**Kick-off: six-axis collaborative arm with wrist camera and two-finger gripper**

A contract machining group wants to load its lathes and mills beside its operators. It runs the cells two shifts a day, and its own fitters repair them. We plan 400 arms a year.

What the arm must do:
- Carry 5 kg at the tool flange, tooling included.
- Reach at least 800 mm from the shoulder axis to the flange.
- Turn at 180°/s at base, shoulder and elbow, and 360°/s at the three wrist axes.
- Return to a taught point within 0.1 mm at full reach.
- Turn at least 300° either way at the base and at the tool.
- Grip parts up to 90 mm wide. The gripper must come off by hand.

What it must fit:
- Benches with four M8 studs on a 150 mm square, standing 35 mm proud. The foot may cover 200 mm square, connectors excepted. An arm put back after repair must find its old place.
- Tooling for ISO 9409-1-50-4-M6, with two 24 V outlets beside it for later sensors.
- A separate controller that supplies 48 V. Typical draw is 180 W.
- At most 30 kg with tooling, as two people lift it onto the bench.

Where it works:
- Coolant mist and chips, IP54, 5 to 40 °C.
- Next to people, under ISO 10218-1. It must hold its pose when power fails, and a trapped person must be freed by hand without power. Anyone beside it must see that it is live.
- A fitter must be able to change a joint's electronics on the bench with hand tools.

We turn, mill, fold sheet, assemble and test in house. Our regular suppliers cast, forge, mould, extrude, print, grind, harden and coat, and make rubber parts and circuit boards.

## Design

**The shoulder decides the drives**

The worst case is the arm held level with 5 kg at the flange. I start with lengths. With 409 mm from shoulder to elbow, 367 to the wrist and 127 to the flange, the arm reaches 903 mm. At the required 800 mm the elbow is then still bent by 55°, so the arm isn't working at its straight, awkward limit.

With estimated link masses, the moment about the shoulder is 9.81 × (5 × 0.90 + 2.7 × 0.80 + 2.9 × 0.70 + 3.0 × 0.43 + 8.6 × 0.20) = 115 N m. I carry 120, and 130 with the work held out in the fingers. The elbow sees about 45 N m by the same sum. J4 and J5 see about 18 (5 kg × 0.36 m). J1 only accelerates: about 9 kg m² at 84 N m reaches 180°/s in a third of a second.

The 0.1 mm target settles the gear type. A planetary gearbox with 3 arcminutes of play moves the flange by 0.8 mm. A strain wave gear has practically none, and is hollow. I take hat units at 101 to 1 with their own crossed-roller bearings. Two sizes cover six joints: size 25 (84 N m rated, 194 peak) at J1 to J3, and size 17 (30 and 69) at J4 to J6.

Size 25 is below the shoulder's static load. The next useful size, 32, is 142 mm across instead of 110, and would swell the 139 mm barrels to about 171. I keep size 25 for now; the shorter life at J2 stays open.

The frameless motors follow. An 85 × 13 mm one gives 1.4 × 101 × 0.7 = 99 N m lasting: enough for J1 and J3, too little for J2. There the stack grows to 23 mm and gives 170 N m. The small joints take a 60 × 10 motor, 0.5 × 101 × 0.7 = 35 N m. The speeds ask for 3030 and 6060 rpm, so I specify windings for 3100 and 6200.

Spring-applied brakes sit on the rotor shafts. They hold 1.8 × 101 = 182 N m and 0.6 × 101 = 61 N m: above the static loads, below the gears' peaks, so a blow on the braked arm should slip the brake before it strips a gear. Gear friction adds to these values, so that is to be tested; a brake that slips above its gear's peak needs weaker springs.

**One cartridge, built on the bench**

A fork at shoulder and elbow would keep the limbs in one plane, but needs a second bearing and a split link to get the drive out. I let the gear's bearing carry each joint from one side. The upper arm then stands 141 mm beside the arm's plane, and the forearm swings out by 114 mm and lets the hand return to it.

Each drive is a cartridge that runs on the bench before it meets the arm. A turned 6061 casing holds the stator, and a bearing plate centres it on the gear. The rotor shaft is 42CrMo4, because lip seals rub on it at up to 6.3 m/s; its lands are hardened and ground. A hollow 7075 shaft runs from the output back through the rotor. It guards the wires and carries the output code ring beside the motor's, so one board reads both. One count of 18 bits is 0.022 mm at 903 mm.

At J1 to J5 the output flange is screwed to one link by twelve screws in its rim. The other link slides over the drive, and twelve more pull its inner ledge onto the casing. With M4 at 3 kN these hold 12 × 3000 × 0.15 × 0.051 = 275 N m against 194. The twelve between flange and gear sit on 77 mm and would hold only 208, so they are tightened to 4 kN, for 277. Motor heat leaves by the same ledge.

**Shells that people touch**

The foot, the six joint housings and the forearm are A356, sand cast around a core with walls of about 4 mm, then milled and painted. Their crossing bores and the S-shaped forearm can't be drawn from a plain die, and 400 arms a year suits patterns. The forearm's waist is 62 mm outside and 54 inside. Two of its eight wrist screws lean by 22°, so that a straight driver passes the bend.

The upper arm is a 6061 tube, 100 mm outside and 93 inside. At 194 N m it sees 194 000 / 24 700 = 8 MPa, so stiffness matters more than strength. Its ends are sockets on the housings' spigots, each held by twelve radial M5 that a driver reaches from the side. Moulded collars hide them.

Moulded PC-ABS caps close the joints with four screws each. Every turning seam but the last has an acetal ring pressed on the next link by foam; J6 has a greased O-ring. A foam gasket under each cap and a sealed cover under the foot complete the enclosure.

The foot is 176 mm square. Two 5 mm dowel holes in its sole bring a repaired arm back to its place, once the bench has pins.

**Wires through six turning joints**

One cable brings 48 V, the bus and two stop channels to a plug behind the foot. Two 2.5 mm² cores and the bus go from drive board to drive board, and 0.5 mm² cores on to the tool, through the hollow shafts, 17 mm wide in the large drives and 10 in the small. At 180 W the supply is 3.8 A; the power plugs bear 15, and 30 at peaks, and the controller plans its moves within both. A spiral in the foot, loose turns round the motors, the long run through the forearm and a helix in the tool end take up the rotation, and brackets keep the twist off the plugs.

The tool end is two turned aluminium pieces with a light ring between them. The ring floats between O-rings, so the six M3 clamp metal only: 6 × 2500 × 0.15 × 0.0365 = 82 N m against J6's 69. A board inside feeds the light and two M8 sockets. Camera, changer and gripper are bought, with their own cables strapped outside.

**Assembly and repair**

I build from the foot up: screw the J1 and J2 drives to the link below, slide the next link over each, tighten the ledge through the cap's opening. From the elbow on, each link brings its own drive and slides it into the link before; the J6 drive goes into the hand before the tool end is closed. The upper arm and forearm are first assembled on the bench. The wires are threaded singly, then plugged and tied, and the caps close before the tooling goes on. For repair, a cap comes off, the ties are cut, the cable bracket, its pillars and the board's one screw are undone, and the drive board lifts out over the unplugged wires.

**Against the brief**

- Payload 5 kg: motors and brakes hold it. J2's gear works above its rating when level and full, at 130 N m of the 133 it bears on average; by the cube rule its life there falls to (84/130)³, about a quarter. Two-shift life isn't shown: the mean load in the buyer's cycles is to be worked out and the gear tested with it; if it wears out too soon, J2 needs size 32. A broken gear would drop the arm past its brake, so the controller counts J2's turns with their load and demands a new gear at a count set by this test. J1's gear bearing takes the same 130 N m as a tilting load, to be checked against its maker's rating. Tooling takes about 1.4 kg, leaving 3.6 for the work.
- Reach: met, 903 mm.
- Speed: the windings allow it by only 2%; to be tested under load, and wound for more speed if they fall short.
- Repeatability: to be tested.
- Turning 300°: the arm's own wiring is laid for 360°, to be tested. Missed with tooling fitted, because the outside cables allow less. These need guided loops at base and tool; their length for 300° either way is to be worked out.
- Grip width: met, 110 mm. The changer's latch releases the gripper by hand. Its 40 N grip at friction 0.5 on two pads barely holds 3.6 kg, so heavy parts need shaped fingers: for a twofold margin, all above 40 / (2 × 9.81) = 2 kg. Until their shapes are worked out from the buyer's parts, I count these as missed. For wet parts the limit is to be tested.
- Bench and foot: met for size, 176 mm of the 200 allowed, on the 150 mm stud square; dowel holes provided. Finding the old place is missed until two 5 mm bench pins, to stand 5 mm proud, and a drill jig come in the box.
- Tool flange and outlets: met, with two M8 sockets sharing 24 V, 1 A with the light.
- Mass: 24.6 kg estimated with tooling; to be weighed.
- Supply: 48 V met; 180 W to be measured.
- IP54 and temperature: to be tested.
- ISO 10218-1: to be assessed. The two channels cut gate drive and brake supply.
- Holding without power: met by the brakes on paper, 182 N m against 130 at J2 and 61 against 18 at J4 and J5; slip torque to be tested.
- Freeing a person: before gear friction, J1 yields to 182 / 0.903 = 202 N at the outstretched flange, but needs 445 N at the elbow. With no release lever, I count this as missed close to the base. Each brake needs a hand lever outside the housing, its seal still to be worked out; at J2 to J5 someone must hold the sinking arm. The model below doesn't have these levers, the guided cable loops, the shaped fingers, the bench pins, the drill jig or a second light near the base yet, and all of them hold up its release.
- Live indication: a light runs all round the tool end; whether its 2 W are seen from every side of the cell is to be tested. Missed while the tool end is inside a lathe: a second light near the base must be added before release.
- Changing electronics: met for the drive boards, and for the reader boards of J1 to J3; met on paper for the reader boards of J4 to J6. These lie behind a bush with a 10 mm bore, and neither the 10.2 mm power plug nor the 10.8 mm bus plug passes it straight. So the bush has a 1 mm slit along its length, and is spread to let the wires out one by one. Both plugs, at most 11.6 mm across corners, then pass the 12 mm bearing behind it in turn. The power plug leaves 6 + √(6² − 5.1²) − 5.2 = 4.0 mm for the 3.5 mm bus wire, and the bus plug 6 + √(6² − 5.4²) − 4.3 = 4.3 mm for the two 2.6 mm cores side by side; this is to be tried. Changing those whole drives with the plugs on is missed: their hollow shafts are 10 mm wide too, so plugs must come off their wires, at J4 and J5 with a soldering iron. Plugs that pass 10 mm are still to be chosen.

Two spots are tight. With the elbow folded to 160°, I estimate 1.5 mm between wrist housing and lower collar. A finger needs 25 mm there, so the controller stops the elbow at 150°, which adds 320 × (sin 30° − sin 20°) = 51 mm. A hand needs 100 mm, so the closing force must be limited too, to a value not yet worked out. This stop is a setting only; the model's elbow still folds to 160°. J4 swings the wrist housing toward the upper arm, and its cap reaches 216 mm from the forearm's axis. At 120° of fold that axis passes the tube's 286 mm ahead and 141 mm beside, which leaves at least √(286² + 141²) − 216 − 62 = 41 mm. Up to there the wrist housing leaves J4 free; beyond, the controller holds J4 at zero. The fingertips reach farther, 127 + 248 = 375 mm from the wrist's centre, and at 120° the upper arm is √(318² + 141²) − 62 = 286 mm from it. So the controller must also keep the hand and its tooling 25 mm off the upper arm as J4 to J6 turn; these limits are still to be worked out. Under J5's cap, the highest wire has about 0.4 mm. Both are to be checked on the first arm; a wire that rubs needs a lower bend over its plug.

design.py (build123d, millimetres) builds the pieces and their assembly, and ends with product, the parts list, where each made piece names the folder of its shop programs. Part 1 of 3:

FILE: design.py
import math
from types import SimpleNamespace as Sizes

from build123d import *


# ---------------------------------------------------------------- axes and pose
SHOULDER_HEIGHT = 130
UPPER_ARM = 409
FOREARM = 367
HAND = 127  # wrist centre to tool flange
BASE_YAW = -22
FOREARM_DIP = 9
HAND_TILT = 1
TOOL_YAW = 150
BASE_SEAM = 46  # J1 seam above the table
LARGE_PORT = 76  # J2 and J3 seams beside the arm's plane
TUBE_SET = 65  # tube axis beyond those seams
ELBOW_SEAM = 82  # J4 seam ahead of J3
SMALL_PORT = 62  # J5 seam beside the arm's plane
FOREARM_SET = 52  # forearm's end beyond that seam
HAND_SEAM = 60  # J6 seam below the wrist centre
ARM_NECK = 91  # J2 or J3 to the tube's flange
WRIST_NECK = 67  # J5 to the forearm's end
SEAM, SEAM_RING = 1, 0.7  # gap of a turning seam, and the ring in it

# ---------------------------------------------------------------- fits and fasteners
LEAD_IN = 0.5
SLIP = 0.08  # comes off a pilot
CENTRING = 0.01  # h6: comes off a pilot that centres the gear or a code ring
RABBET = 0.03  # goes onto the pilot that centres the motor's casing, a light press
PRESS = 0.04  # goes onto a ground shaft
TURNED_PRESS = 0.07  # goes onto a turned one
BEARING_FIT = 0.01  # k5
BOND = 0.06
BUSH_PLAY, RING_PLAY = 0.1, 0.5  # acetal grows five times as much as aluminium
BUSH_SLIT = 1  # narrower than a power core or a twisted pair of the bus
RUBBER_PRESS = 0.15
PITCH = {2: 0.4, 2.5: 0.45, 3: 0.5, 4: 0.7, 5: 0.8, 6: 1, 8: 1.25, 10: 0.75}  # ISO 261; M10 is fine
CLEAR = {2: 2.4, 2.5: 2.9, 3: 3.4, 4: 4.5, 5: 5.5, 6: 6.6, 8: 9}  # ISO 273
HEAD = {2: 3.8, 2.5: 4.5, 3: 5.5, 4: 7, 6: 10}  # ISO 4762
KEY = {2: 1.5, 2.5: 2, 3: 2.5, 4: 3, 6: 5}
SUNK_HEAD, SUNK_KEY = 11.2, 3  # ISO 10642 M5
SET_D, SET_L, SET_KEY = 2, 3, 0.9  # ISO 4026
DRILL_POINT = 0.3  # of the diameter, at 118 degrees
DOWEL_D, DOWEL_L = 3, 6  # ISO 2338
CORD, CORD_GROOVE, CORD_DEPTH = 1, 1.4, 0.8  # O-rings, squeezed by a fifth
CORD_CHAMFER = 1.4  # the corner in which an O-ring seals a pilot
FOAM, FOAM_FITTED, FOAM_W, FOAM_PLAY = 3, 2, 3.5, 0.5  # rings of closed-cell EPDM foam

# ---------------------------------------------------------------- drives
RATIO = 101  # 200 and 202 teeth
BOARD = 1.6
LONG_PILLAR, TOOL_PILLAR, SHORT_PILLAR, BRACKET_PILLAR, MOUNT_PILLAR = 22, 12, 8, 6, 6
PILLAR_FLATS, PILLAR_STUD, MOUNT_STUD = 5.5, 6, 10
PILLAR_START, BRAKE_START, TIE_START = 60, 0, 0  # angles from the side port
MOTOR_LEAD_ANGLE, BRAKE_LEAD_ANGLE, THERMISTOR_ANGLE = 135, 225, 102
LEAD_SLOT, THERMISTOR_LEAD, THERMISTOR_SET = (15, 6.5), 1.5, 4.5  # the slot passes the motor's plug
LIP = 2  # pilot round the rigid gear
BRIM, BEARING_W, BEARING_PLAY, BACK_WALL = 3, 7, 0.05, 10
SENSOR_H, SENSOR_GAP = 0.9, 0.6
BRAKE_L, BRAKE_SCREW = 14, 16
BRAKE_PLATES = 4.2  # disc and end plate, beside which the screws' heads lie
BRIM_PILOT, CAM_HUB, CAM_STEP, LAND_RELIEF = 2, 8, 0.5, 0.1
TONGUE_SET = 1.75  # a bracket's tongues beside the axis and the casing
CODE_HUB, SET_ANGLES = 3.5, (0, 90)
MOUNT_T, MOUNT_RELIEF, MOUNT_LIP, MOUNT_WALL, MOUNT_PAD, TAIL_W = 3, 1.2, 0.8, 2.5, 3.75, 4


def drive(**sizes):
    """A drive's sizes, with the stations along its axis from the output face back to the boards."""
    s = Sizes(**sizes)
    s.z_ring = s.flange + s.teeth
    s.z_cam = s.z_ring + CAM_HUB
    s.z_brim = s.z_ring + s.ring
    s.z_plate = s.z_brim + BRIM
    s.z_case = s.z_plate + s.plate
    s.z_spring = s.z_case - BEARING_W - s.spring
    s.z_seal = s.z_spring - 1.3 - s.seal
    s.z_seat = s.z_case + s.lug
    s.z_stack = s.z_case + s.coil + 2.5
    s.z_wall = s.z_stack + s.stack + s.coil + 2.5
    s.z_back = s.z_wall + BACK_WALL
    s.z_reader = s.z_back + LONG_PILLAR
    s.z_code = s.z_reader - SENSOR_H - SENSOR_GAP
    s.z_hub = s.z_code - 8
    s.z_mount = s.z_reader + BOARD
    s.z_tail = s.z_mount + MOUNT_RELIEF + MOUNT_LIP
    s.z_board = s.z_mount + MOUNT_T + MOUNT_PILLAR
    s.z_tube = s.z_tail + TAIL_W + 5
    s.z_bracket = s.z_board + BOARD + BRACKET_PILLAR
    s.z_bush = s.z_bracket - 0.5
    s.rim_thread = s.rim_screw - s.rim + 1
    s.cam_bore, s.land, s.plate_seal_d = s.nose + CAM_STEP, s.journal - LAND_RELIEF, s.seal_d + s.journal - s.nose
    s.code_bore, s.output_bore, s.tail = s.nose - 1, s.tube_d - 1, s.tube_d - 2
    s.rotor_bearing = Sizes(bore=s.journal, d=s.bearing_d, w=BEARING_W, ring=3.8, ball=3, edge=LEAD_IN)
    s.tail_bearing = Sizes(bore=s.tail, d=s.tail_d, w=TAIL_W, ring=2, ball=1.6, edge=0.2)
    s.brake_lead_r = s.lead_r - 0.5
    s.start = 180 / s.count
    s.dowel_angle = 180 - 2 * s.start
    s.bracket = Sizes(bar=TONGUE_SET + 7.5, screw=(s.pillar_pcd / 2, PILLAR_START), tongues=[(TONGUE_SET, -1), (s.case_d / 2 + TONGUE_SET, 1)])
    return s


LARGE = drive(  # J1 and J3: size 25 hat gear, 85 x 13 motor, 6806 and 6704 bearings
    name="Large", motor="Large", longer=0, size=25, rated=84, peak=194, speed=180, screw=4, count=12,
    rim_d=125, rim=6.5, rim_pcd=117.5, flange=12, spline_d=85, spline_pcd=77, teeth=10, pitch_d=63.5,
    gear_d=110, gear_pcd=102, race_d=89, ring=21, brim_bore=90, front_cord=66, brim_cord=92,
    plate=6, lug=7, ledge=8, case_d=92, motor_d=85, gap_d=63, rotor_bore=51, stack=13, coil=5.5,
    journal=30, bearing_d=42, spring=2, spring_bore=35, nose=28, shaft_bore=24, seal_d=35, seal=4, tube_d=22, bore=17, tail_d=27,
    brake_d=71, brake_pcd=65, pillar_pcd=82, motor_code=66, output_code=46, board_d=90, mount_bay=95,
    rim_screw=14, output_screw=25, ledge_screw=30, tie_screw=35,
    lead_r=39.5, motor_lead=4.5, bore_plug=(1, 35), side_plug=(21, 14), tool_plug=None)
LONGER = 10  # J2 carries the whole arm: its motor is 85 x 23, and all behind that stands further back
LONG = drive(**{**vars(LARGE), "motor": "Long", "longer": LONGER, "stack": LARGE.stack + LONGER})
SMALL = drive(  # J4 to J6: size 17 hat gear, 60 x 10 motor, 6804 and 6701 bearings
    name="Small", motor="Small", longer=0, size=17, rated=30, peak=69, speed=360, screw=3, count=12,
    rim_d=93, rim=5.5, rim_pcd=86.5, flange=10, spline_d=60, spline_pcd=54, teeth=6.5, pitch_d=43.2,
    gear_d=80, gear_pcd=74, race_d=63, ring=17, brim_bore=64, front_cord=46, brim_cord=66,
    plate=5, lug=7, ledge=6, case_d=66, motor_d=60, gap_d=43, rotor_bore=33, stack=10, coil=4.5,
    journal=20, bearing_d=32, spring=1.6, spring_bore=26.4, nose=18, shaft_bore=15, seal_d=24, seal=3, tube_d=14, bore=10, tail_d=18,
    brake_d=48, brake_pcd=42, pillar_pcd=57, motor_code=48, output_code=34, board_d=65, mount_bay=55,
    rim_screw=12, output_screw=20, ledge_screw=25, tie_screw=30,
    lead_r=27.5, motor_lead=3.5, bore_plug=(-2, 25), side_plug=(18, 14.5), tool_plug=(-15, -21))
AIR_GAP, SLOTS, POLES = 0.6, 18, 20
CONNECTORS = {"Power": (10.2, 5.2, 17), "Motor": (11.9, 5.2, 17), "Bus": (10.8, 4.3, 7.3), "Two-pole": (8, 5, 8.6)}  # XT30, MR30, GH and PH, mated
PINS, PIN_HOLE = {"Power": (-2.5, 2.5), "Motor": (-3.5, 0, 3.5)}, 1.8
LEAD_NOTCH = 15

# ---------------------------------------------------------------- cable brackets and ties
SHEET, BEND_R = 2, 2
LEG_W, LEG_PAD = 5, 8
TONGUE_W, TONGUE_L, TONGUE_HEAD = 8, 10.5, (2, 11)
TIE_AT, TIE_W, TIE_T, TIE_HEAD = 6.5, 2.5, 1, (3.6, 5, 4.7)
# A loom has no jacket: two fine-stranded PTFE cores and the twisted pairs of the bus lie loose side by side, each (diameter, place across).
# rise: how far above the bracket's tongue each bends over to its plug.
ARM_LOOM = Sizes(tie="Large cable tie", bend=11.5, half=1.85, wires={"Plus": (2.6, 3.1), "Minus": (2.6, 0.45), "Bus": (3.5, -2.65)},  # 2.5 mm2
                 rise={"Plus": 1, "Minus": 3, "Bus": -1})
TOOL_LOOM = Sizes(tie="Small cable tie", bend=8.5, half=1.35, wires={"Plus": (1.3, 1.95), "Minus": (1.3, 0.6), "Bus": (2.5, -1.35)},  # 0.5 mm2
                  rise={"Plus": 3, "Minus": 1, "Bus": -1})
BASE_COIL_Z, BASE_COIL_RISE, BASE_CURL, BASE_CURL_Y, BASE_COIL_START = 7.5, 3, 18, 22, 14
TOOL_COIL_Z, TOOL_CURL_X = -7, 14

# ---------------------------------------------------------------- housings and caps
WALL = 4  # castings
STOCK = 1.5  # left on cast faces that are machined
OVERRUN = 4  # of a casting's ends, for stock and draft
GASKET, GASKET_GAP, MOUTH_WALL = 1.5, 1, 3  # closed-cell EPDM foam, which a hand presses shut
CAP_WALL, CAP_PLAY = 2.2, 0.15
TAB_W, TAB_T, TAB_L, TAB_SCREW, TAB_BEVEL = 5, 4.8, 10, 4.5, (1.5, 3)
TAB_ANGLES = (62, 135, 225, 298)
CAP_SCREW_D, CAP_SCREW_L, CAP_SCREW_HEAD, CAP_SCREW_WASHER = 2.2, 6.5, 4, 0.1  # ISO 7049-F
CAP_SCREW_PILOT, CAP_SCREW_FLOOR = 1.75, 1.6

# A barrel's or cap's row is (z, radius, slant, shift toward the port); a neck's is (x, half width, half length).
# room: the cored diameters before and behind the ledge, where they are wider than the bores
LARGE_CAP = Sizes(r=66, slant=23, edge=18, rows=[(0, 66, 23, 0), (24, 59.5, 23, -3), (49, 49, 23, -8)])
SMALL_CAP = Sizes(r=49.5, slant=21, edge=13, rows=[(0, 49.5, 21, 0), (22, 45.5, 25, -1), (44, 40, 29, -3)])
TALL_CAP = Sizes(r=49.5, slant=21, edge=11, rows=[(0, 49.5, 21, 0), (32, 44.5, 24, -2), (63, 37, 27, -6)])
SHOULDER = Sizes(drive=LARGE, cap=LARGE_CAP, mouth=131, shift=-4, front=116, room=(127, 131), carries=LARGE,
                 barrel=[(-OVERRUN, 66, 0, 0), (40, 69.5, 4, 0), (85, 70, 13, -1)],
                 port=LARGE_PORT - SEAM, port_z=SHOULDER_HEIGHT - BASE_SEAM, floor=LARGE.flange + 9, port_bore=104,
                 neck=[(8, 73, 64), (42, 72, 66), (LARGE_PORT + OVERRUN, 67.5, 68)])
ARM = Sizes(drive=LARGE, cap=LARGE_CAP, mouth=104, shift=0, front=116, room=(130, 0), carries=None,
            barrel=[(-OVERRUN, 68, 0, 0), (32, 69.5, 6, 0), (68, 69.5, 14, 0)],
            port=ARM_NECK, port_z=TUBE_SET, floor=7, port_bore=78,
            neck=[(15, 73.5, 61), (55, 70, 62.5), (ARM_NECK + OVERRUN, 61, 62)])
ELBOW = Sizes(drive=SMALL, cap=SMALL_CAP, mouth=124, shift=0, front=85, room=(93, 96), carries=LARGE,
              barrel=[(-OVERRUN, 49.5, 0, 0), (40, 52, 5, 0), (82, 53, 13, 0)],
              port=LARGE_PORT - SEAM, port_z=ELBOW_SEAM, floor=LARGE.flange + 12, port_bore=100,
              neck=[(4, 60, 48), (42, 65.5, 60), (LARGE_PORT + OVERRUN, 68, 68)])
WRIST = Sizes(drive=SMALL, cap=SMALL_CAP, mouth=88, shift=0, front=85, room=(100, 0), carries=None,
              barrel=[(-OVERRUN, 53, 0, 0), (27, 54.5, 6, 0), (58, 53.5, 14, 0)],
              port=WRIST_NECK, port_z=FOREARM_SET, floor=11, port_bore=72,
              neck=[(8, 51, 44), (40, 52, 49), (WRIST_NECK + OVERRUN, 49, 50)])
HAND_HOUSING = Sizes(drive=SMALL, cap=TALL_CAP, mouth=97, shift=0, front=82, room=(0, 0), carries=SMALL,
                     barrel=[(-OVERRUN, 43.5, 0, 0), (30, 48.5, 5, 0), (64, 51, 13, 0)],
                     port=SMALL_PORT - SEAM, port_z=HAND_SEAM, floor=SMALL.flange + 10, port_bore=74,
                     neck=[(6, 53.5, 48), (36, 54, 51.5), (SMALL_PORT + OVERRUN, 53, 53)])
SADDLE_EDGE = 4

# ---------------------------------------------------------------- base
FOOT, FOOT_CORNER, FOOT_EDGE, FOOT_T, STUD_SQUARE, STUD_PAD, STUD_L = 176, 13, 2.5, 10, 150, 18, 35
STUD_WASHER = (8.4, 16, 1.6)  # ISO 7089
BASE_FLARE = [(66.5, BASE_SEAM - SEAM), (66.9, 34), (74, 19.5), (92, 13), (125, 10)]
BASE_ROOM = [(140, 0), (139, 10), (132, 15), (124, 20), (102, 20.5), (101, 29)]
CEILING_D, CEILING_Z, CEILING_PCD, BASE_BRACKET_ANGLE, EARTH_ANGLE = 122, 22, 112, 30, 0
COVER_D, COVER_T, COVER_Z, COVER_PCD, COVER_FOAM = 165, 1.5, 5, 157, 141
TERMINAL_T, TERMINAL_L, TERMINAL_AXIS, EARTH_LEAD = 0.8, 16, 2, 2.8
BASE_DRAFT = 2
BASE_PIN, BASE_PIN_AT = 5, (75, 50)
SOCKET_Z, SOCKET_BOSS, SOCKET_HOLE, SOCKET_SCREWS = 18, (46, 35), 18, 30  # 21 x 21 rectangular connector
SOCKET_BODY, SOCKET_L, HOOD_L, GLAND_L = 27, 24, 48, 24

# ---------------------------------------------------------------- upper arm and forearm
TUBE_D, TUBE_L = 100, UPPER_ARM - 2 * ARM_NECK
TUBE_BORE, TUBE_FLANGE_D, TUBE_FLANGE, TUBE_DOWEL_R = 93, 114, 14, 53
TUBE_SOCKET, TUBE_SPIGOT, TUBE_LEAD_IN, TUBE_CORD = 96, 12, 0.3, 94
TUBE_SCREWS, TUBE_SCREW_D, TUBE_SCREW_L, TUBE_SCREW_Z, TUBE_SCREW_SUNK = 12, 5, 20, 6.8, 0.3
PILOT_L = 3
COLLAR = [(61.5, 0), (60, 11), (55, 21)]
COLLAR_WALL, COLLAR_SPLIT, COLLAR_SCREW_Y, COLLAR_SCREW_Z, COLLAR_SEAT = 2, 0.15, 6, 3.5, 58.5
FOREARM_END = (FOREARM - WRIST_NECK, -SMALL_PORT - FOREARM_SET)
# A row is (x, y, heading, outer radius, inner radius).
FOREARM_ROWS = [(ELBOW_SEAM - OVERRUN, 0, 0, 50, 38), (108, -0.5, -4, 47.8, 39), (138, -6, -15, 43, 38.5), (164, -19, -30, 37, 33),
                (186, -38, -41, 32.5, 28.5), (205, -59, -43, 31, 27), (226, -80, -36, 32, 28), (249, -98, -23, 36, 32),
                (275, -109.5, -10, 42.5, 35), (FOREARM_END[0] + PILOT_L + OVERRUN, FOREARM_END[1] - 2.5, 0, 54.2, 33)]
FOREARM_PCD, FOREARM_FLANGE, FOREARM_SCREWS = 86, 7, 8
FOREARM_LEAN, LEANING_GRIP = 22, 11  # of the two screws inside the bend, so that a straight driver passes it
POCKET_W, POCKET_L = 6, 48
SEAM_NOTCH, SEAM_NOTCH_R = (3, 2), 49
FOREARM_PILOT = 76

# ---------------------------------------------------------------- tool end
TOOL_D, TOOL_BODY_L = 88, 41
TOOL_FACE = HAND - HAND_SEAM - SMALL.flange
LIGHT_D, LIGHT_H = 89, 7
LIGHT_BORE, LIGHT_PLAY, HUB_D, TOOL_BORE, TOOL_FLOOR, TOOL_PCD = 83, 0.1, 80, 64, 38, 73
TOOL_WELL_D, TOOL_WELL = 46, 41  # where the board's pillars stand
HUB_SPIGOT, HUB_TOP, HUB_RING, HUB_CORD, HUB_GROOVE_D, HUB_GROOVE = 81.6, 13.7, 79.5, 1.5, 79.4, (10.8, 12.8)  # the seal of J6
TOOL_SCREW_START, TOOL_SCREW_SINK, TOOL_DOWEL_ANGLE = 15, 7, 165
LIGHT_LEAD_ANGLE, LIGHT_LEAD_R, LIGHT_LOOP_R, LIGHT_SLOT, SOCKET_LEAD_R = 90, 19, 30.5, 5, 20
TOOL_BOARD_D, TOOL_PILLAR_PCD, TOOL_PILLAR_ANGLES = 53, 34, (50, 180, 310)
ISO_RIM, ISO_RECESS, ISO_DEPTH, ISO_PCD, ISO_PIN = 63, 31.5, 6, 50, 6  # ISO 9409-1-50-4-M6
TOOL_SOCKET_Z, TOOL_SOCKET_FLAT, TOOL_FLAT_TOP, TOOL_SOCKET_ANGLES = -29, 41, -19, (0, -90)

# ---------------------------------------------------------------- camera, changer, gripper, straps
CAMERA_D, CAMERA_HALF, CAMERA_NOSE, CAMERA_NOSE_W, CAMERA_PLUG = 91, 15, 88, 60, (46, -52, 0)
CAMERA_LID, CAMERA_BEVEL, COVER_SEAM, GRIPPER_COVER = 7, (5, 2), 0.4, 3
CHANGER_D, CHANGER_END = 71, -36
DISC_D, DISC_Z, DISC_Y = 45, -66, 35
GRIPPER_T, GRIPPER_W = 36, 50
OUTER_PIVOT, INNER_PIVOT, LINK_L, LINK_SHUT, LINK_OPEN = (17, -145), (7.5, -160), 55, -3, 71
FINGER_W, FINGER_TIP, PIVOT_D = 20, -248, 3
SECTOR_MODULE, SECTOR_TEETH = 0.75, 20
CLAMP_TOP, CLAMP_H, CLAMP_WALL, CLAMP_EAR, CLAMP_SLIT = -91, 19, 4, 11, 0.5
STRAP_T, TUBE_STRAP, FOREARM_STRAP, WRIST_STRAP = 2.5, (114, 140), 16, (0, 14)
STRAP_LAP, STRAP_LAP_RISE = 95, 2  # the tube strap's end, in degrees, and how far it rides up
OUTER_CABLE, SLEEVE_D, SLEEVE_L = 5.5, 7.5, 22

# bar: where a bracket's legs cross; screw: radius and angle at which each ends; tongues: (x of the face on which the cables lie, the way it looks)
TOOL_BRACKET = Sizes(bar=21, screw=(TOOL_PILLAR_PCD / 2, TOOL_PILLAR_ANGLES[0]), tongues=[])
BASE_BRACKET = Sizes(bar=38, screw=(CEILING_PCD / 2, BASE_BRACKET_ANGLE), tongues=[])

UP = (Align.CENTER, Align.CENTER, Align.MIN)
DOWN = (Align.CENTER, Align.CENTER, Align.MAX)
OVER, HALF_TURN = Rot(180, 0, 0), Rot(0, 0, 180)


# ================================================================ sketches and features
def polar(r, angle):
    return r * math.cos(math.radians(angle)), r * math.sin(math.radians(angle))


def circle_of(pcd, count, start=0):
    return [polar(pcd / 2, start + 360 * k / count) for k in range(count)]


def outline(*corners):
    """Half section of a round piece; a corner is (diameter, z) or (diameter, z, chamfer)."""
    spots, points = [Vector(c[0] / 2, 0, c[1]) for c in corners], []
    for k, corner in enumerate(corners):
        sides = (spots[k - 1], spots[(k + 1) % len(spots)])
        points += [spots[k] + (p - spots[k]).normalized() * corner[2] for p in sides] if len(corner) > 2 else [spots[k]]
    return Face(Wire.make_polygon(points))


def band(inner, outer, z0, z1):
    return outline((inner, z0), (outer, z0), (outer, z1), (inner, z1))


def holes(spots, way, d, depth, kind="clear", sink=None, lead=LEAD_IN, cone=0):
    """Like holes that enter at the spots and run along way. Kinds: clear, pilot, flat, ream, tap (blind), nut (tapped through), seat, room.
    sink is a counterbore: (diameter, how far it stands open before the spot), with a floor that falls by cone diameters; lead is a seat's chamfer."""
    return Sizes(spots=[Vector(p) for p in spots], way=Vector(way).normalized(), d=d, depth=depth, kind=kind, sink=sink, lead=lead, cone=cone)


def axial(spots, z, way, *sizes, **more):
    return holes([(x, y, z) for x, y in spots], (0, 0, way), *sizes, **more)


def bore(*groups):
    """Cuts the groups of holes into the piece being built."""
    for g in groups:
        mouths = [Plane(p, z_dir=g.way) for p in g.spots]
        with Locations(*mouths):
            Cylinder(g.d / 2, g.depth, align=UP, mode=Mode.SUBTRACT)
            if g.kind == "tap":
                Cylinder((g.d - PITCH[g.d]) / 2, g.depth + 2 * PITCH[g.d], align=UP, mode=Mode.SUBTRACT)
            if g.kind == "seat":
                Cone(g.d / 2 + g.lead, g.d / 2 - g.lead, 2 * g.lead, align=UP, mode=Mode.SUBTRACT)
            if g.sink:
                Cylinder(g.sink[0] / 2, g.sink[1], align=DOWN, mode=Mode.SUBTRACT)
            if g.cone:
                Cone(g.sink[0] / 2, 0, g.cone * g.sink[0], align=UP, mode=Mode.SUBTRACT)


def slot_room(slot):
    """A slot lies along x of its plane, and goes down from there."""
    with BuildPart() as room:
        with BuildSketch(slot.plane):
            SlotOverall(slot.long, slot.wide)
        extrude(amount=-slot.depth)
    return room.part


def dowel_hole(spot, way):
    return holes([spot], way, DOWEL_D, DOWEL_L / 2 + 0.3, "ream")


# ================================================================ drive: made pieces
def output_screw_holes(s, below=0):
    sunk = s.screw + 0.4
    return axial(circle_of(s.spline_pcd, s.count, s.start), sunk, 1, CLEAR[s.screw], s.flange - sunk, sink=(HEAD[s.screw] + 0.5, sunk + below))


def flange_inside(s, top, front):
    """From the rigid gear's pilot, past the lip seal, to the seat of the output shaft."""
    floor = s.flange - s.seal
    return [(s.spline_d, top, LEAD_IN), (s.spline_d, s.flange), (s.seal_d, s.flange, LEAD_IN),
            (s.seal_d, floor), (s.nose + 2, floor), (s.nose + 2, 1.5, 0.3), (s.nose + 5, 1.5), (s.nose + 5, front, 0.3)]


def output_flange_holes(s):
    return [axial(circle_of(s.rim_pcd, s.count, s.start), 0, 1, CLEAR[s.screw], s.rim), output_screw_holes(s),
            dowel_hole((*polar(s.rim_pcd / 2, 90), 0), (0, 0, 1))]


def output_flange(s):
    top = s.flange + LIP
    with BuildPart() as flange:
        revolve(outline((s.rim_d - SLIP, 0, LEAD_IN), (s.rim_d - SLIP, s.rim, 0.3), (s.spline_d + 5, s.rim), (s.spline_d + 5, top, LEAD_IN), *flange_inside(s, top, 0)), Axis.Z)
        bore(*output_flange_holes(s))
    return flange.part


def output_shaft(s):
    """Runs from the flange back through the rotor and guards the cables. The code ring sits against its shoulder, and its tail slides in a ball bearing."""
    head, seat = s.flange - s.seal - 1, s.nose + 2 + TURNED_PRESS
    ring, tail, step = s.output_bore - CENTRING, s.tail - CENTRING, s.z_tail - 0.3
    with BuildPart() as shaft:
        revolve(outline((s.bore, 0, 1), (s.nose + 4, 0, 0.3), (s.nose + 4, 1.5), (seat, 1.5), (seat, head, LEAD_IN), (s.tube_d, head), (s.tube_d, s.z_code - 2),
                        (ring, s.z_code - 2), (ring, step, 0.3), (tail, step), (tail, s.z_tube, 0.3), (s.bore, s.z_tube)), Axis.Z)
    return shaft.part


def rotor_shaft(s):
    """The rear bearing locates it both ways, between a shoulder and the brake's pressed hub; the front one floats on a wave spring.
    The nose rises in steps, so that neither the cam nor the bearing touches a seal's land on its way, and the cam stops on a shoulder."""
    cam, hub, journal, seat, shoulder = s.cam_bore + PRESS, s.nose + PRESS, s.journal + BEARING_FIT, s.rotor_bore - BOND, s.journal + 3
    tip, end, magnets, bearing = s.flange - s.seal, s.z_code - 3, s.z_stack - 2, s.z_case - BEARING_W
    with BuildPart() as shaft:
        revolve(outline((s.shaft_bore, tip), (s.nose, tip, LEAD_IN), (s.nose, s.flange), (cam, s.flange + 1), (cam, s.z_cam),
                        (s.land, s.z_cam, 0.2), (s.land, bearing - 2), (journal, bearing - 1),
                        (journal, s.z_case), (shoulder, s.z_case), (shoulder, magnets - 2), (seat + 3, magnets - 2, 0.3), (seat + 3, magnets),
                        (seat, magnets), (seat, magnets + s.stack + 2, LEAD_IN), (shoulder, magnets + s.stack + 2), (shoulder, s.z_back - BEARING_W),
                        (journal, s.z_back - BEARING_W), (journal, s.z_back - 0.3, LEAD_IN), (hub, s.z_back - 0.3), (hub, s.z_hub - 2 * LEAD_IN),
                        (s.code_bore - CENTRING, s.z_hub - LEAD_IN), (s.code_bore - CENTRING, end, 0.3), (s.shaft_bore, end)), Axis.Z)
    return shaft.part


def gear_spots(s):
    return circle_of(s.gear_pcd, s.count, s.start)


def tie_spots(s):
    return circle_of(s.gear_pcd, 4, TIE_START)


def bearing_plate_holes(s):
    return [axial(gear_spots(s), s.z_case, -1, CLEAR[s.screw], s.plate), axial(tie_spots(s), s.z_case, -1, CLEAR[3], s.plate)]


def bearing_plate(s):
    """Parts gear from motor and centres the one on the other; its hub reaches into the flexspline with the front bearing, its wave spring and a lip seal."""
    spigot, lip = s.brim_bore - CENTRING, s.motor_d + 1 + RABBET
    with BuildPart() as plate:
        revolve(outline((s.plate_seal_d, s.z_seal, LEAD_IN), (s.bearing_d + 6, s.z_seal, 1), (s.bearing_d + 6, s.z_plate - BRIM_PILOT),
                        (spigot, s.z_plate - BRIM_PILOT, 0.3), (spigot, s.z_plate), (s.gear_d, s.z_plate, 0.3), (s.gear_d, s.z_case, 0.3),
                        (lip, s.z_case), (lip, s.z_case + PILOT_L, LEAD_IN), (s.motor_d - 2, s.z_case + PILOT_L), (s.motor_d - 2, s.z_case),
                        (s.bearing_d, s.z_case, LEAD_IN), (s.bearing_d, s.z_spring), (s.journal + 1.5, s.z_spring),
                        (s.journal + 1.5, s.z_seal + s.seal), (s.plate_seal_d, s.z_seal + s.seal)), Axis.Z)
        bore(*bearing_plate_holes(s))
    return plate.part


def lead_slot(s):
    plane = Plane((*polar(s.lead_r - 1, MOTOR_LEAD_ANGLE), s.z_back), x_dir=(*polar(1, MOTOR_LEAD_ANGLE - 90), 0), z_dir=(0, 0, 1))
    return Sizes(plane=plane, long=LEAD_SLOT[0], wide=LEAD_SLOT[1], depth=BACK_WALL + 2)


def motor_casing_holes(s):
    return [axial(gear_spots(s), s.z_case, 1, CLEAR[s.screw], s.lug), axial(tie_spots(s), s.z_case, 1, 3, s.lug, "nut"),
            axial([polar(s.gear_pcd / 2, s.dowel_angle)], s.z_case, 1, DOWEL_D, s.lug, "ream"),
            axial(circle_of(s.brake_pcd, 3, BRAKE_START) + circle_of(s.pillar_pcd, 3, PILLAR_START), s.z_back, -1, 3, 7, "tap")]


def motor_casing(s):
    """The rear bearing goes in from the back, and the brake's body shuts it in."""
    stack_end, floor, pilot = s.z_stack + s.stack, s.z_back - BEARING_W - BEARING_PLAY, s.z_case + PILOT_L + 0.5
    with BuildPart() as casing:
        revolve(outline((s.motor_d + 1, s.z_case, 0.3), (s.gear_d, s.z_case, 0.3), (s.gear_d, s.z_seat, 0.3), (s.case_d - SLIP, s.z_seat),
                        (s.case_d - SLIP, s.z_back, 1), (s.bearing_d, s.z_back, LEAD_IN), (s.bearing_d, floor), (s.bearing_d - 4, floor),
                        (s.bearing_d - 4, s.z_wall, 0.3), (s.motor_d - 2, s.z_wall), (s.motor_d - 2, stack_end), (s.motor_d + BOND, stack_end),
                        (s.motor_d + BOND, pilot + 1), (s.motor_d + 1, pilot)), Axis.Z)
        bore(*motor_casing_holes(s))
        add(slot_room(lead_slot(s)), mode=Mode.SUBTRACT)
    return casing.part


def mount_bays(s):
    """Centres of the arcs between the mount's arms, where plugs and leads pass."""
    return circle_of(s.tail_d + 2 * (MOUNT_WALL + 1 + s.mount_bay), 3, PILLAR_START + 60)


def mount_holes(s):
    return [axial(circle_of(s.pillar_pcd, 3, PILLAR_START), s.z_mount, 1, CLEAR[3], MOUNT_T)]


def mount_blank(s):
    rim, feet, hub = s.pillar_pcd + 2 * MOUNT_PAD, s.pillar_pcd - 2 * MOUNT_PAD + 1.5, s.tail_d + 2 * MOUNT_WALL
    under, top, seat = s.z_mount + MOUNT_RELIEF, s.z_tail + TAIL_W, s.tail_d + BOND
    with BuildPart() as blank:
        revolve(outline((s.tail_d - 2, under), (feet, under), (feet, s.z_mount), (rim, s.z_mount, 0.3), (rim, s.z_mount + MOUNT_T, 0.3), (hub, s.z_mount + MOUNT_T),
                        (hub, top, 0.3), (seat, top, 0.3), (seat, s.z_tail), (s.tail_d - 2, s.z_tail)), Axis.Z)
    return blank.part


def board_mount(s):
    """Clamped on the reader board, it carries the output shaft's tail next to the code ring; the shaft centres it before its pillars are tightened."""
    with BuildPart() as mount:
        add(mount_blank(s))
        with BuildSketch(Plane.XY.offset(s.z_mount)):
            with Locations(*mount_bays(s)):
                Circle(s.mount_bay)
        extrude(amount=MOUNT_T, mode=Mode.SUBTRACT)
        bore(*mount_holes(s))
    return mount.part


def cable_bush(s):
    """Slips on the output shaft's end; the cable bracket keeps it there. Slit, so that it comes off the wires with their plugs on."""
    seat, start = s.tail + BUSH_PLAY, s.z_tail + TAIL_W + 0.3
    with BuildPart() as bush:
        revolve(outline((seat, start, 0.3), (s.tail + 3, start), (s.tail + 3, s.z_bush, LEAD_IN), (s.bore, s.z_bush, 1.5), (s.bore, s.z_tube), (seat, s.z_tube)), Axis.Z)
        Box(s.tail, BUSH_SLIT, s.z_bush + 1, align=(Align.MIN, Align.CENTER, Align.MIN), mode=Mode.SUBTRACT)
    return bush.part


def seam_ring(h):
    """Floats in the gap of a turning seam; a foam ring presses it on the next link's face with about 50 N."""
    s, collar, back = h.drive, h.front - RING_PLAY, SEAM_RING - SEAM
    with BuildPart() as ring:
        revolve(outline((s.gear_d + 1.5, -SEAM), (s.rim_d + 5.5, -SEAM), (s.rim_d + 5.5, back), (collar, back), (collar, 4, LEAD_IN), (s.gear_d + 1.5, 4)), Axis.Z)
    return ring.part


def foam_ring(bore_d):
    with BuildPart() as ring:
        with BuildSketch():
            Circle(bore_d / 2 + FOAM_W)
            Circle(bore_d / 2, mode=Mode.SUBTRACT)
        extrude(amount=FOAM)
    return ring.part


def foam_seat(bore_d, z, depth):
    return axial([(0, 0)], z, 1, bore_d + 2 * FOAM_W + FOAM_PLAY, depth, "room")


def bracket_screws(b):
    return [polar(b.screw[0], side * b.screw[1]) for side in (1, -1)]


def tongue(length):
    """A strip along +x, with a head that keeps the cable tie on it."""
    half = [(0, TONGUE_W / 2), (length - TONGUE_HEAD[0], TONGUE_W / 2), (length - TONGUE_HEAD[0], TONGUE_HEAD[1] / 2), (length, TONGUE_HEAD[1] / 2)]
    return Face(Wire.make_polygon([(x, -y) for x, y in half] + half[::-1]))


def bracket_plan(b):
    """What stays flat: two legs, and the spine as far as the bends. A bracket without bends has one flat tongue."""
    x, y = polar(*b.screw)
    knee, roots = y - abs(x - b.bar), [b.bar] + [face - looks * (SHEET + BEND_R) for face, looks in b.tongues]
    with BuildSketch() as plan:
        SlotCenterPoint((b.bar, 0), (b.bar, knee), LEG_W)
        for side in (1, -1):
            SlotCenterPoint(((b.bar + x) / 2, side * (knee + y) / 2), (x, side * y), LEG_W)
        if b.tongues:
            with Locations((min(roots), 0)):
                Rectangle(max(roots) - min(roots), TONGUE_W, align=(Align.MIN, Align.CENTER))
        else:
            add(Pos(b.bar - LEG_W / 2, 0) * HALF_TURN * tongue(TONGUE_L))
        with Locations(*bracket_screws(b)):
            Circle(LEG_PAD / 2)
            Circle(CLEAR[3] / 2, mode=Mode.SUBTRACT)
    return plan.sketch


def cable_bracket(b):
    """The cables are tied to its tongues, so that their twist doesn't reach the plugs."""
    rise = SHEET + BEND_R
    with BuildPart() as bracket:
        extrude(bracket_plan(b), SHEET)
        for face, looks in b.tongues:
            root = face - looks * rise
            section = Face(Wire.make_rect(TONGUE_W, SHEET, Plane((root, 0, SHEET / 2), x_dir=(0, 1, 0), z_dir=(1, 0, 0))))
            revolve(section, Axis((root, 0, rise), (0, -looks, 0)), 90)
            extrude(Plane((face, 0, rise), x_dir=(0, 0, 1), z_dir=(-looks, 0, 0)) * tongue(TONGUE_L - rise), SHEET)
    return bracket.part


def board_connectors(s):
    """Kind and place of each connector on a drive board."""
    top = [(kind, Pos(x, side * y, BOARD) * Rot(0, 0, 0 if side > 0 else 180)) for x, y in (s.bore_plug, s.side_plug) for kind, side in (("Power", 1), ("Bus", -1))]
    top += [("Two-pole", Pos(*s.tool_plug, BOARD) * HALF_TURN)] if s.tool_plug else []
    return top + [(kind, Rot(0, 0, angle + 90) * Pos(0, -r) * OVER) for kind, r, angle in (("Motor", s.lead_r, MOTOR_LEAD_ANGLE), ("Two-pole", s.brake_lead_r, BRAKE_LEAD_ANGLE))]


TOOL_CONNECTORS = [("Two-pole", Pos(0, 4.5, BOARD)), ("Bus", Pos(0, -4.5, BOARD) * HALF_TURN)]


def round_board(d, hole, screws, connectors=(), notches=()):
    with BuildPart() as board:
        with BuildSketch():
            Circle(d / 2)
            if hole:
                Circle(hole / 2, mode=Mode.SUBTRACT)
            with Locations(*screws):
                Circle(1.6, mode=Mode.SUBTRACT)
            for kind, where in connectors:
                for x in PINS.get(kind, ()):
                    pin = (where * Pos(x, 0)).position
                    with Locations((pin.X, pin.Y)):
                        Circle(PIN_HOLE / 2, mode=Mode.SUBTRACT)
            for r, angle in notches:
                with Locations(polar(r + 5, angle)):
                    RectangleRounded(18, LEAD_NOTCH, 2, rotation=angle, mode=Mode.SUBTRACT)
        extrude(amount=BOARD)
    return board.part


def thermistor_socket(s):
    return polar(s.lead_r + 0.5, THERMISTOR_ANGLE)


def reader_board(s):
    return round_board(s.board_d, s.output_bore + 2 * SET_L + 1.5, circle_of(s.pillar_pcd, 3, PILLAR_START), notches=[(s.lead_r, MOTOR_LEAD_ANGLE), (s.lead_r, BRAKE_LEAD_ANGLE)])


def drive_board(s):
    return round_board(s.board_d, s.tail + 5, circle_of(s.pillar_pcd, 3, PILLAR_START), board_connectors(s))


def make_large_output_flange():
    return output_flange(LARGE)


def make_small_output_flange():
    return output_flange(SMALL)


def make_large_output_shaft():
    return output_shaft(LARGE)


def make_long_output_shaft():
    return output_shaft(LONG)


def make_small_output_shaft():
    return output_shaft(SMALL)


def make_large_rotor_shaft():
    return rotor_shaft(LARGE)


def make_long_rotor_shaft():
    return rotor_shaft(LONG)


def make_small_rotor_shaft():
    return rotor_shaft(SMALL)


def make_large_bearing_plate():
    return bearing_plate(LARGE)


def make_small_bearing_plate():
    return bearing_plate(SMALL)


def make_large_motor_casing():
    return motor_casing(LARGE)


def make_long_motor_casing():
    return motor_casing(LONG)


def make_small_motor_casing():
    return motor_casing(SMALL)


def make_large_board_mount():
    return board_mount(LARGE)


def make_small_board_mount():
    return board_mount(SMALL)


def make_large_cable_bush():
    return cable_bush(LARGE)


def make_small_cable_bush():
    return cable_bush(SMALL)


def make_large_reader_board():
    return reader_board(LARGE)


def make_small_reader_board():
    return reader_board(SMALL)


def make_large_drive_board():
    return drive_board(LARGE)


def make_small_drive_board():
    return drive_board(SMALL)


def make_large_seam_ring():
    return seam_ring(ARM)


def make_small_seam_ring():
    return seam_ring(WRIST)


def make_large_seam_foam():
    return foam_ring(ARM.front - RING_PLAY)


def make_small_seam_foam():
    return foam_ring(WRIST.front - RING_PLAY)


def make_large_cable_bracket():
    return cable_bracket(LARGE.bracket)


def make_small_cable_bracket():
    return cable_bracket(SMALL.bracket)


def make_tool_cable_bracket():
    return cable_bracket(TOOL_BRACKET)


def make_base_cable_bracket():
    return cable_bracket(BASE_BRACKET)


# ================================================================ drive: bought pieces
def cord_groove(bore_d, z, way):
    return band(bore_d + CORD - CORD_GROOVE, bore_d + CORD + CORD_GROOVE, z, z + way * CORD_DEPTH)


def rigid_gear(s):
    with BuildPart() as gear:
        revolve(outline((s.pitch_d + 0.1, s.flange), (s.spline_d, s.flange, LEAD_IN), (s.spline_d, s.z_ring), (s.pitch_d + 0.1, s.z_ring)), Axis.Z)
        revolve(cord_groove(s.front_cord, s.flange, 1), Axis.Z, mode=Mode.SUBTRACT)
        bore(axial(circle_of(s.spline_pcd, s.count, s.start), s.flange, 1, CLEAR[s.screw], s.teeth))
    return gear.part


def flexspline(s):
    inside, skin = s.pitch_d - 2, 0.5
    with BuildPart() as hat:
        revolve(outline((inside, s.flange + 0.5), (s.pitch_d, s.flange + 0.5), (s.pitch_d, s.z_ring), (inside + 2 * skin, s.z_ring + 1),
                        (inside + 2 * skin, s.z_brim), (s.gear_d, s.z_brim), (s.gear_d, s.z_plate), (s.brim_bore, s.z_plate, 0.1),
                        (s.brim_bore, s.z_brim + skin), (inside, s.z_brim + skin)), Axis.Z)
        revolve(cord_groove(s.brim_cord, s.z_plate, -1), Axis.Z, mode=Mode.SUBTRACT)
        bore(axial(gear_spots(s), s.z_brim, 1, CLEAR[s.screw], BRIM), axial(tie_spots(s), s.z_brim, 1, CLEAR[3], BRIM))
    return hat.part


def wave_generator(s):
    with BuildPart() as cam:
        revolve(band(s.cam_bore, s.pitch_d - 2.1, s.flange + 1, s.z_ring), Axis.Z)  # its ellipse is drawn round
        revolve(band(s.cam_bore, s.cam_bore + 7, s.z_ring, s.z_cam), Axis.Z)
        revolve(band(s.pitch_d * 0.8, s.pitch_d - 5, s.flange + 1, s.flange + 2), Axis.Z, mode=Mode.SUBTRACT)  # between the races of the thin bearing
    return cam.part


def raceway(s, play):
    """The vee in which the crossed rollers run."""
    middle, half = s.z_ring + s.ring / 2, s.ring / 8
    return [(s.race_d + play, middle - half), (s.race_d + play + 2 * half, middle), (s.race_d + play, middle + half)]


def output_bearing_inner(s):
    with BuildPart() as ring:
        revolve(outline((s.pitch_d + 2, s.z_ring), (s.race_d, s.z_ring), *raceway(s, 0), (s.race_d, s.z_brim - 1), (s.pitch_d + 2, s.z_brim - 1)), Axis.Z)
        bore(axial(circle_of(s.spline_pcd, s.count, s.start), s.z_ring, 1, s.screw, 10))
    return ring.part


def output_bearing_outer(s):
    with BuildPart() as ring:
        revolve(outline((s.gear_d, s.z_ring + 1), (s.race_d + 0.1, s.z_ring + 1), *raceway(s, 0.1), (s.race_d + 0.1, s.z_brim), (s.gear_d, s.z_brim)), Axis.Z)
        bore(axial(gear_spots(s), s.z_brim, -1, s.screw, 10), axial(tie_spots(s), s.z_brim, -1, CLEAR[3], s.ring))
    return ring.part


def stator(s):
    with BuildPart() as stack:
        with BuildSketch(Plane.XY.offset(s.z_stack)):
            Circle(s.motor_d / 2)
            Circle(s.gap_d / 2, mode=Mode.SUBTRACT)
            with PolarLocations(s.gap_d / 2, SLOTS):
                Rectangle(2.4, 1.2, mode=Mode.SUBTRACT)
        extrude(amount=s.stack)
    return stack.part


def winding(s):
    inner, outer = s.gap_d + 2.6, s.motor_d - 4.4
    with BuildPart() as coils:
        for root, end in ((s.z_stack, s.z_stack - s.coil), (s.z_stack + s.stack, s.z_stack + s.stack + s.coil)):
            revolve(outline((inner, root), (outer, root), (outer, end, 1.2), (inner, end, 1.2)), Axis.Z)
            with Locations((0, 0, end)):
                with PolarLocations((inner + outer) / 4, SLOTS):
                    Box(outer - inner, 1, s.coil * 1.5, mode=Mode.SUBTRACT)
    return coils.part


def rotor(s):
    with BuildPart() as magnets:
        with BuildSketch(Plane.XY.offset(s.z_stack - 2)):
            Circle(s.gap_d / 2 - AIR_GAP)
            Circle(s.rotor_bore / 2, mode=Mode.SUBTRACT)
            with PolarLocations(s.gap_d / 2 - AIR_GAP, POLES):
                Rectangle(5, 0.5, mode=Mode.SUBTRACT)
        extrude(amount=s.stack + 4)
    return magnets.part


def ball_track(b, play):
    """The balls, drawn as a bead on the inner ring"""
    d = b.bore + b.ring + play
    return [(d, (b.w - b.ball) / 2), (d + b.ball, b.w / 2), (d, (b.w + b.ball) / 2)]


def bearing_inner(b):
    with BuildPart() as ring:
        revolve(outline((b.bore, 0, b.edge), (b.bore + b.ring, 0), *ball_track(b, 0), (b.bore + b.ring, b.w), (b.bore, b.w, b.edge)), Axis.Z)
    return ring.part


def bearing_outer(b):
    shield, rim = b.bore + b.ring + 0.1, b.d - b.ring
    with BuildPart() as ring:
        revolve(outline((shield, 0.3), (rim, 0.3), (rim, 0), (b.d, 0, b.edge), (b.d, b.w, b.edge),
                        (rim, b.w), (rim, b.w - 0.3), (shield, b.w - 0.3), *ball_track(b, 0.1)[::-1]), Axis.Z)
    return ring.part


def wave_spring(s):
    """Drawn as the room that it fills when pressed to half its free height"""
    with BuildPart() as spring:
        revolve(band(s.spring_bore, s.bearing_d - 0.4, 0, s.spring), Axis.Z)
    return spring.part


def lip_seal(shaft_d, seat_d, width):
    with BuildPart() as seal:
        revolve(outline((shaft_d + 2, 0), (seat_d + RUBBER_PRESS, 0, 0.4), (seat_d + RUBBER_PRESS, width, 0.4), (shaft_d + 2, width),
                        (shaft_d, width / 2 + 0.3), (shaft_d, width / 2 - 0.3)), Axis.Z)
    return seal.part


def brake_body(s):
    """Coil body, armature and end plate."""
    top, seat = s.z_back + BRAKE_L, s.z_back + BRAKE_L - BRAKE_PLATES
    with BuildPart() as body:
        revolve(outline((s.nose + 7, s.z_back), (s.brake_d, s.z_back), (s.brake_d, top), (s.nose + 7, top), (s.nose + 7, top - 1.8),
                        (s.brake_pcd - 7, top - 1.8), (s.brake_pcd - 7, seat), (s.nose + 7, seat)), Axis.Z)
        revolve(band(s.brake_d - 1.5, s.brake_d, seat, top - 1.8), Axis.Z, mode=Mode.SUBTRACT)
        bore(axial(circle_of(s.brake_pcd, 3, BRAKE_START), seat, -1, CLEAR[3], BRAKE_L, sink=(8, BRAKE_PLATES)))
    return body.part


def brake_disc(s):
    """The hub and the friction disc that slides on it, as one piece"""
    top = s.z_back + BRAKE_L
    with BuildPart() as disc:
        revolve(outline((s.nose, s.z_back, LEAD_IN), (s.nose + 5, s.z_back), (s.nose + 5, s.z_hub), (s.nose, s.z_hub)), Axis.Z)
        revolve(band(s.nose + 5, s.brake_pcd - 8, top - 4, top - 2), Axis.Z)
    return disc.part


def set_screw_holes(bore_d, z):
    return [holes([(*polar(bore_d / 2 + SET_L, angle), z)], (*polar(-1, angle), 0), SET_D, SET_L + 0.5) for angle in SET_ANGLES]


def motor_code_holes(s):
    return set_screw_holes(s.code_bore, s.z_hub + 3)


def output_code_holes(s):
    return set_screw_holes(s.output_bore, s.z_code + 1.6)


def motor_code_ring(s):
    """Its hub stops on the brake's, and two set screws hold it."""
    web, back, hub = s.z_code - 2.8, s.z_code - 3.6, s.code_bore + 2 * SET_L
    with BuildPart() as ring:
        revolve(outline((s.code_bore, s.z_hub), (hub, s.z_hub), (hub, back), (s.motor_code, back), (s.motor_code, s.z_code),
                        (s.output_code + 3, s.z_code), (s.output_code + 3, web), (s.code_bore, web)), Axis.Z)
        bore(*motor_code_holes(s))
    return ring.part


def output_code_ring(s):
    """It stops on the output shaft's shoulder, and two set screws hold it."""
    with BuildPart() as ring:
        revolve(band(s.output_bore, s.output_code, s.z_code - 2, s.z_code), Axis.Z)
        revolve(band(s.output_bore, s.output_bore + 2 * SET_L, s.z_code, s.z_code + CODE_HUB), Axis.Z)
        bore(*output_code_holes(s))
    return ring.part


def lead_grommet(s):
    """Slit, so that it goes round the leads after their plugs have passed the slot."""
    slot = lead_slot(s)
    with BuildPart() as grommet:
        with BuildSketch(slot.plane):
            SlotOverall(slot.long + RUBBER_PRESS, slot.wide + RUBBER_PRESS)
            Circle(s.motor_lead / 2 + 0.25, mode=Mode.SUBTRACT)
            Rectangle(slot.long, 0.2, align=(Align.MIN, Align.CENTER), mode=Mode.SUBTRACT)
            with Locations((THERMISTOR_SET, 0)):
                Circle(THERMISTOR_LEAD / 2 + 0.1, mode=Mode.SUBTRACT)
        extrude(amount=LEAD_IN - BACK_WALL)
    return grommet.part


def make_connector(kind):
    """A board socket and its keyed plug, as one piece"""
    long, wide, high = CONNECTORS[kind]
    with BuildPart() as connector:
        Box(long, wide, high / 2, align=UP)
        Box(long - 1, wide - 1, high, align=UP)
        if kind in PINS:
            chamfer(connector.edges().filter_by(Axis.Z).group_by(Axis.X)[0 if kind == "Power" else -1], 0.9)  # an XT30's bevelled end is its minus pole
        else:
            with Locations((0, wide / 2, high / 2)):
                Box(3, 1.5, high * 0.6)
    return connector.part


def cable_tie(loom):
    """Drawn tight round a bracket's tongue and the loom on it."""
    with BuildSketch() as bundle:
        Rectangle(SHEET, TONGUE_W, align=(Align.MAX, Align.CENTER))
        for d, lane in loom.wires.values():
            with Locations((loom.half, lane)):
                Circle(d / 2 + 0.02)
        make_hull(mode=Mode.REPLACE)
    with BuildPart() as tie:
        with BuildSketch():
            offset(bundle.sketch, TIE_T)
            add(bundle.sketch, mode=Mode.SUBTRACT)
        extrude(amount=TIE_W / 2, both=True)
        with Locations((-SHEET, 0, 0)):
            Box(*TIE_HEAD, align=(Align.MAX, Align.CENTER, Align.CENTER))
    return tie.part


# ================================================================ housings and caps
def slanted(z, slant, shift=0):
    """A plane that rises toward the side port."""
    c, s = polar(1, slant)
    return Plane((shift, 0, z), x_dir=(-c, 0, -s), z_dir=(-s, 0, c))


def barrel_sections(rows):
    """Slanted sections that are circles when seen along the axis."""
    return [Face(Wire([Edge.make_ellipse(r / math.cos(math.radians(slant)), r, slanted(z, slant, shift))])) for z, r, slant, shift in rows]


def neck_sections(rows, z):
    return [Face(Wire([Edge.make_ellipse(long, wide, Plane((x, 0, z), x_dir=(0, 0, 1), z_dir=(1, 0, 0)))])) for x, wide, long in rows]


def mouth_plane(h):
    return slanted(h.mouth, h.cap.slant, h.shift)


def mouth_floor(h):
    return round(h.mouth - h.cap.r * math.tan(math.radians(h.cap.slant)) * 0.75 - TAB_L - 1)


def ledge_z(s):
    return s.z_seat - s.flange


def housing_skin(h):
    """Barrel and side neck as one solid, with their ends still long."""
    with BuildPart() as neck:
        loft(neck_sections(h.neck, h.port_z))
        fillet(neck.faces().sort_by(Axis.X)[0].edges(), SADDLE_EDGE)
    with BuildPart() as skin:
        loft(barrel_sections(h.barrel + [(h.mouth + OVERRUN, h.cap.r - 0.6, h.cap.slant, h.shift)]))
        add(neck.part)
    return skin.part

def tube_spigot(stock=0):
    """Stands on the arm housing's port, and carries the tube."""
    with BuildPart() as spigot:
        with BuildSketch(Plane((ARM.port, 0, ARM.port_z), z_dir=(1, 0, 0))):
            Circle((TUBE_SOCKET - SLIP) / 2 + stock)
        extrude(amount=TUBE_SPIGOT + 3 * stock)
        chamfer(spigot.edges().sort_by(Axis.X)[-1], TUBE_LEAD_IN)
    return spigot.part


def housing_room(h):
    """What the core leaves hollow: all but the walls, the front lip, the ledge for the drive and the port's floor"""
    s, (front_room, back_room) = h.drive, h.room
    lip, pilot, mouth = h.front - 2 * STOCK, s.case_d - 2 * STOCK, 2 * (h.cap.r - MOUTH_WALL - STOCK)
    under, over, floor, start = ledge_z(s) - STOCK, ledge_z(s) + s.ledge + STOCK, mouth_floor(h) - 3, h.neck[0][0] + 2 * WALL
    beyond = h.port + 2 * OVERRUN
    front = [(lip, 7), (front_room, 14), (front_room, under - 5), (front_room - 6, under)] if front_room else [(lip, under)]
    back = [(back_room - 6, over), (back_room, over + 5), (back_room, floor - 8), (mouth + 2 * h.shift - 1, floor + 1)] if back_room else [(pilot, floor + 1)]
    with BuildPart() as neck:
        loft(neck_sections([(x, wide - WALL, long - WALL) for x, wide, long in h.neck], h.port_z))
        revolve(Face(Wire.make_polygon([(x, 0, h.port_z + r) for x, r in (
            (start, 0), (start, 80), (h.port - h.floor - 8, 80), (h.port - h.floor, h.port_bore / 2), (beyond, h.port_bore / 2), (beyond, 0))])),
            Axis((0, 0, h.port_z), (1, 0, 0)), mode=Mode.INTERSECT)
        revolve(band(0, s.gear_d + 9, under, over), Axis.Z, mode=Mode.SUBTRACT)
    with BuildPart() as room:
        revolve(outline((0, -2 * OVERRUN), (lip, -2 * OVERRUN), *front, (pilot, under), (pilot, over), *back, (0, floor + 1)), Axis.Z)
        if h is SHOULDER:  # leaves metal for the lowest screws of the port
            with Locations((lip / 2 + 0.2, 0, 0)):
                Box(h.front, h.front, over, align=(Align.MIN, Align.CENTER, Align.MIN), mode=Mode.SUBTRACT)
        with Locations((h.shift, 0, floor if back_room else over)):
            Cylinder(mouth / 2, h.mouth + h.cap.r / 2 + OVERRUN - (floor if back_room else over), align=UP)
        add(neck.part)
        if h is ARM:
            with Locations(Plane((h.port, 0, h.port_z), z_dir=(1, 0, 0))):
                Cylinder(h.port_bore / 2, TUBE_SPIGOT + OVERRUN, align=UP)
    return room.part


def on_port(h, spots, sunk=0):
    """Spots (along the barrel, across it) on the side port's face."""
    return [(h.port - sunk, y, h.port_z + z) for z, y in spots]


def cap_screws(cap):
    """Where the cap's screws cross the mouth's bore, from the mouth's middle, and their way in."""
    rise = math.tan(math.radians(cap.slant))
    spots = [polar(cap.r - MOUTH_WALL, angle) for angle in TAB_ANGLES]
    return [(Vector(x, y, x * rise - TAB_SCREW), Vector(-x, -y).normalized()) for x, y in spots]


def housing_front_holes(h):
    s, ledge, rebate = h.drive, ledge_z(h.drive), 0 if h is HAND_HOUSING else FOAM_FITTED + SEAM_RING - SEAM
    return [*([foam_seat(h.front - RING_PLAY, 0, rebate)] if rebate else []),
            axial([(0, 0)], rebate, 1, h.front, ledge - rebate, "seat"), axial([(0, 0)], ledge, 1, s.case_d, s.ledge + STOCK + 1, "seat"),
            axial(gear_spots(s), ledge, 1, CLEAR[s.screw], s.ledge + STOCK),
            axial([polar(s.gear_pcd / 2, s.dowel_angle)], ledge, 1, DOWEL_D + 0.5, DOWEL_L / 2 + 0.5, "flat")]


def housing_rear_holes(h):
    s, top = h.drive, h.mouth + h.cap.r / 2
    return [axial([(h.shift, 0)], top, -1, 2 * (h.cap.r - MOUTH_WALL), top - mouth_floor(h), "room"),
            axial([(0, 0)], top, -1, s.gear_d + 3, top - ledge_z(s) - s.ledge, "room")]


def housing_port_holes(h):
    into, s = (-1, 0, 0), h.carries
    if s:
        sunk = s.flange - SEAM
        spots = on_port(h, circle_of(s.rim_pcd, s.count, s.start), sunk)
        through = sorted(spots, key=lambda p: p[2])[:2] if h is SHOULDER else []  # they open into the barrel
        return [holes(on_port(h, [(0, 0)]), into, s.rim_d, sunk, "seat"),
                holes([p for p in spots if p not in through], into, s.screw, s.rim_thread, "tap"),
                *([holes(through, into, s.screw, 9, "nut")] if through else []),
                dowel_hole(on_port(h, [polar(s.rim_pcd / 2, 90)], sunk)[0], into)]
    if h is ARM:
        return [dowel_hole(on_port(h, [(-TUBE_DOWEL_R, 0)])[0], into)]
    return [holes(on_port(h, [(0, 0)]), into, FOREARM_PILOT, PILOT_L + 1, "seat", lead=CORD_CHAMFER), holes(on_port(h, forearm_circle()[0]), into, 3, 8.5, "tap"),
            dowel_hole(on_port(h, [(-FOREARM_PCD / 2, 0)])[0], into)]


def housing_jig_holes(h):
    """What runs along neither axis: the seats of the cap's screws, and the threads for the tube or for the forearm's leaning screws."""
    groups = [holes([spot + (h.shift, 0, h.mouth) - way * CAP_SCREW_FLOOR], way, CLEAR[2], CAP_SCREW_FLOOR + 1, sink=(CAP_SCREW_HEAD + 0.6, 6), cone=DRILL_POINT)
              for spot, way in cap_screws(h.cap)]
    if h is ARM:
        groups += [holes(on_port(h, [(u, v)], -TUBE_SCREW_Z), (0, -v, -u), TUBE_SCREW_D, (TUBE_SOCKET - h.port_bore) / 2 + 0.5, "nut") for u, v in tube_circle(TUBE_SOCKET)]
    if h is WRIST:
        groups += [holes(on_port(h, [(u, v + across)], -along), (-along, -across, 0), 3, 9.5, "tap") for u, v, along, across in forearm_circle()[1]]
    return groups


def housing(h):
    with BuildPart() as casting:
        add(housing_skin(h))
        split(bisect_by=Plane.YZ.offset(h.port), keep=Keep.BOTTOM)
        if h is ARM:
            add(tube_spigot())
        add(housing_room(h), mode=Mode.SUBTRACT)
        split(bisect_by=Plane.XY)
        split(bisect_by=mouth_plane(h), keep=Keep.BOTTOM)
        bore(*housing_front_holes(h), *housing_rear_holes(h), *housing_port_holes(h), *housing_jig_holes(h))
    return casting.part


def make_shoulder_housing():
    return housing(SHOULDER)


def make_arm_housing():
    return housing(ARM)


def make_elbow_housing():
    return housing(ELBOW)


def make_wrist_housing():
    return housing(WRIST)


def make_hand_housing():
    return housing(HAND_HOUSING)


def cap_rim(c):
    return slanted(0, c.slant).offset(GASKET_GAP)


def cap_dome(c, wall=0):
    rows = [(z, r - wall * 1.05, slant, shift) for z, r, slant, shift in c.rows]
    z, r, slant, shift = rows[-1]
    rows[-1] = (z - wall / math.cos(math.radians(slant)), r + wall * 0.35, slant, shift)
    with BuildPart() as dome:
        loft(barrel_sections(rows))
        fillet(dome.faces().filter_by(GeomType.PLANE).sort_by(Axis.Z)[-1].edges(), c.edge - wall)
    return dome.part


def cap_tabs(c):
    """Four drafted tabs that hang from the cap's wall; their bevelled tips find the housing's mouth"""
    out = c.r - MOUTH_WALL - CAP_PLAY
    with BuildPart() as tabs:
        for (spot, _), angle in zip(cap_screws(c), TAB_ANGLES):
            tip, top = spot.Z + TAB_SCREW - TAB_L, spot.Z + 50
            loft([Face(Wire.make_rect(TAB_T + grow - bevel, TAB_W + grow,
                                      Plane((*polar(out - (TAB_T + bevel) / 2 - 0.15, angle), z), x_dir=(*polar(1, angle), 0), z_dir=(0, 0, 1))))
                  for z, grow, bevel in ((tip, -0.2, TAB_BEVEL[0]), (tip + TAB_BEVEL[1], 0, 0), (top, 1.2, 0))], ruled=True)
    return tabs.part
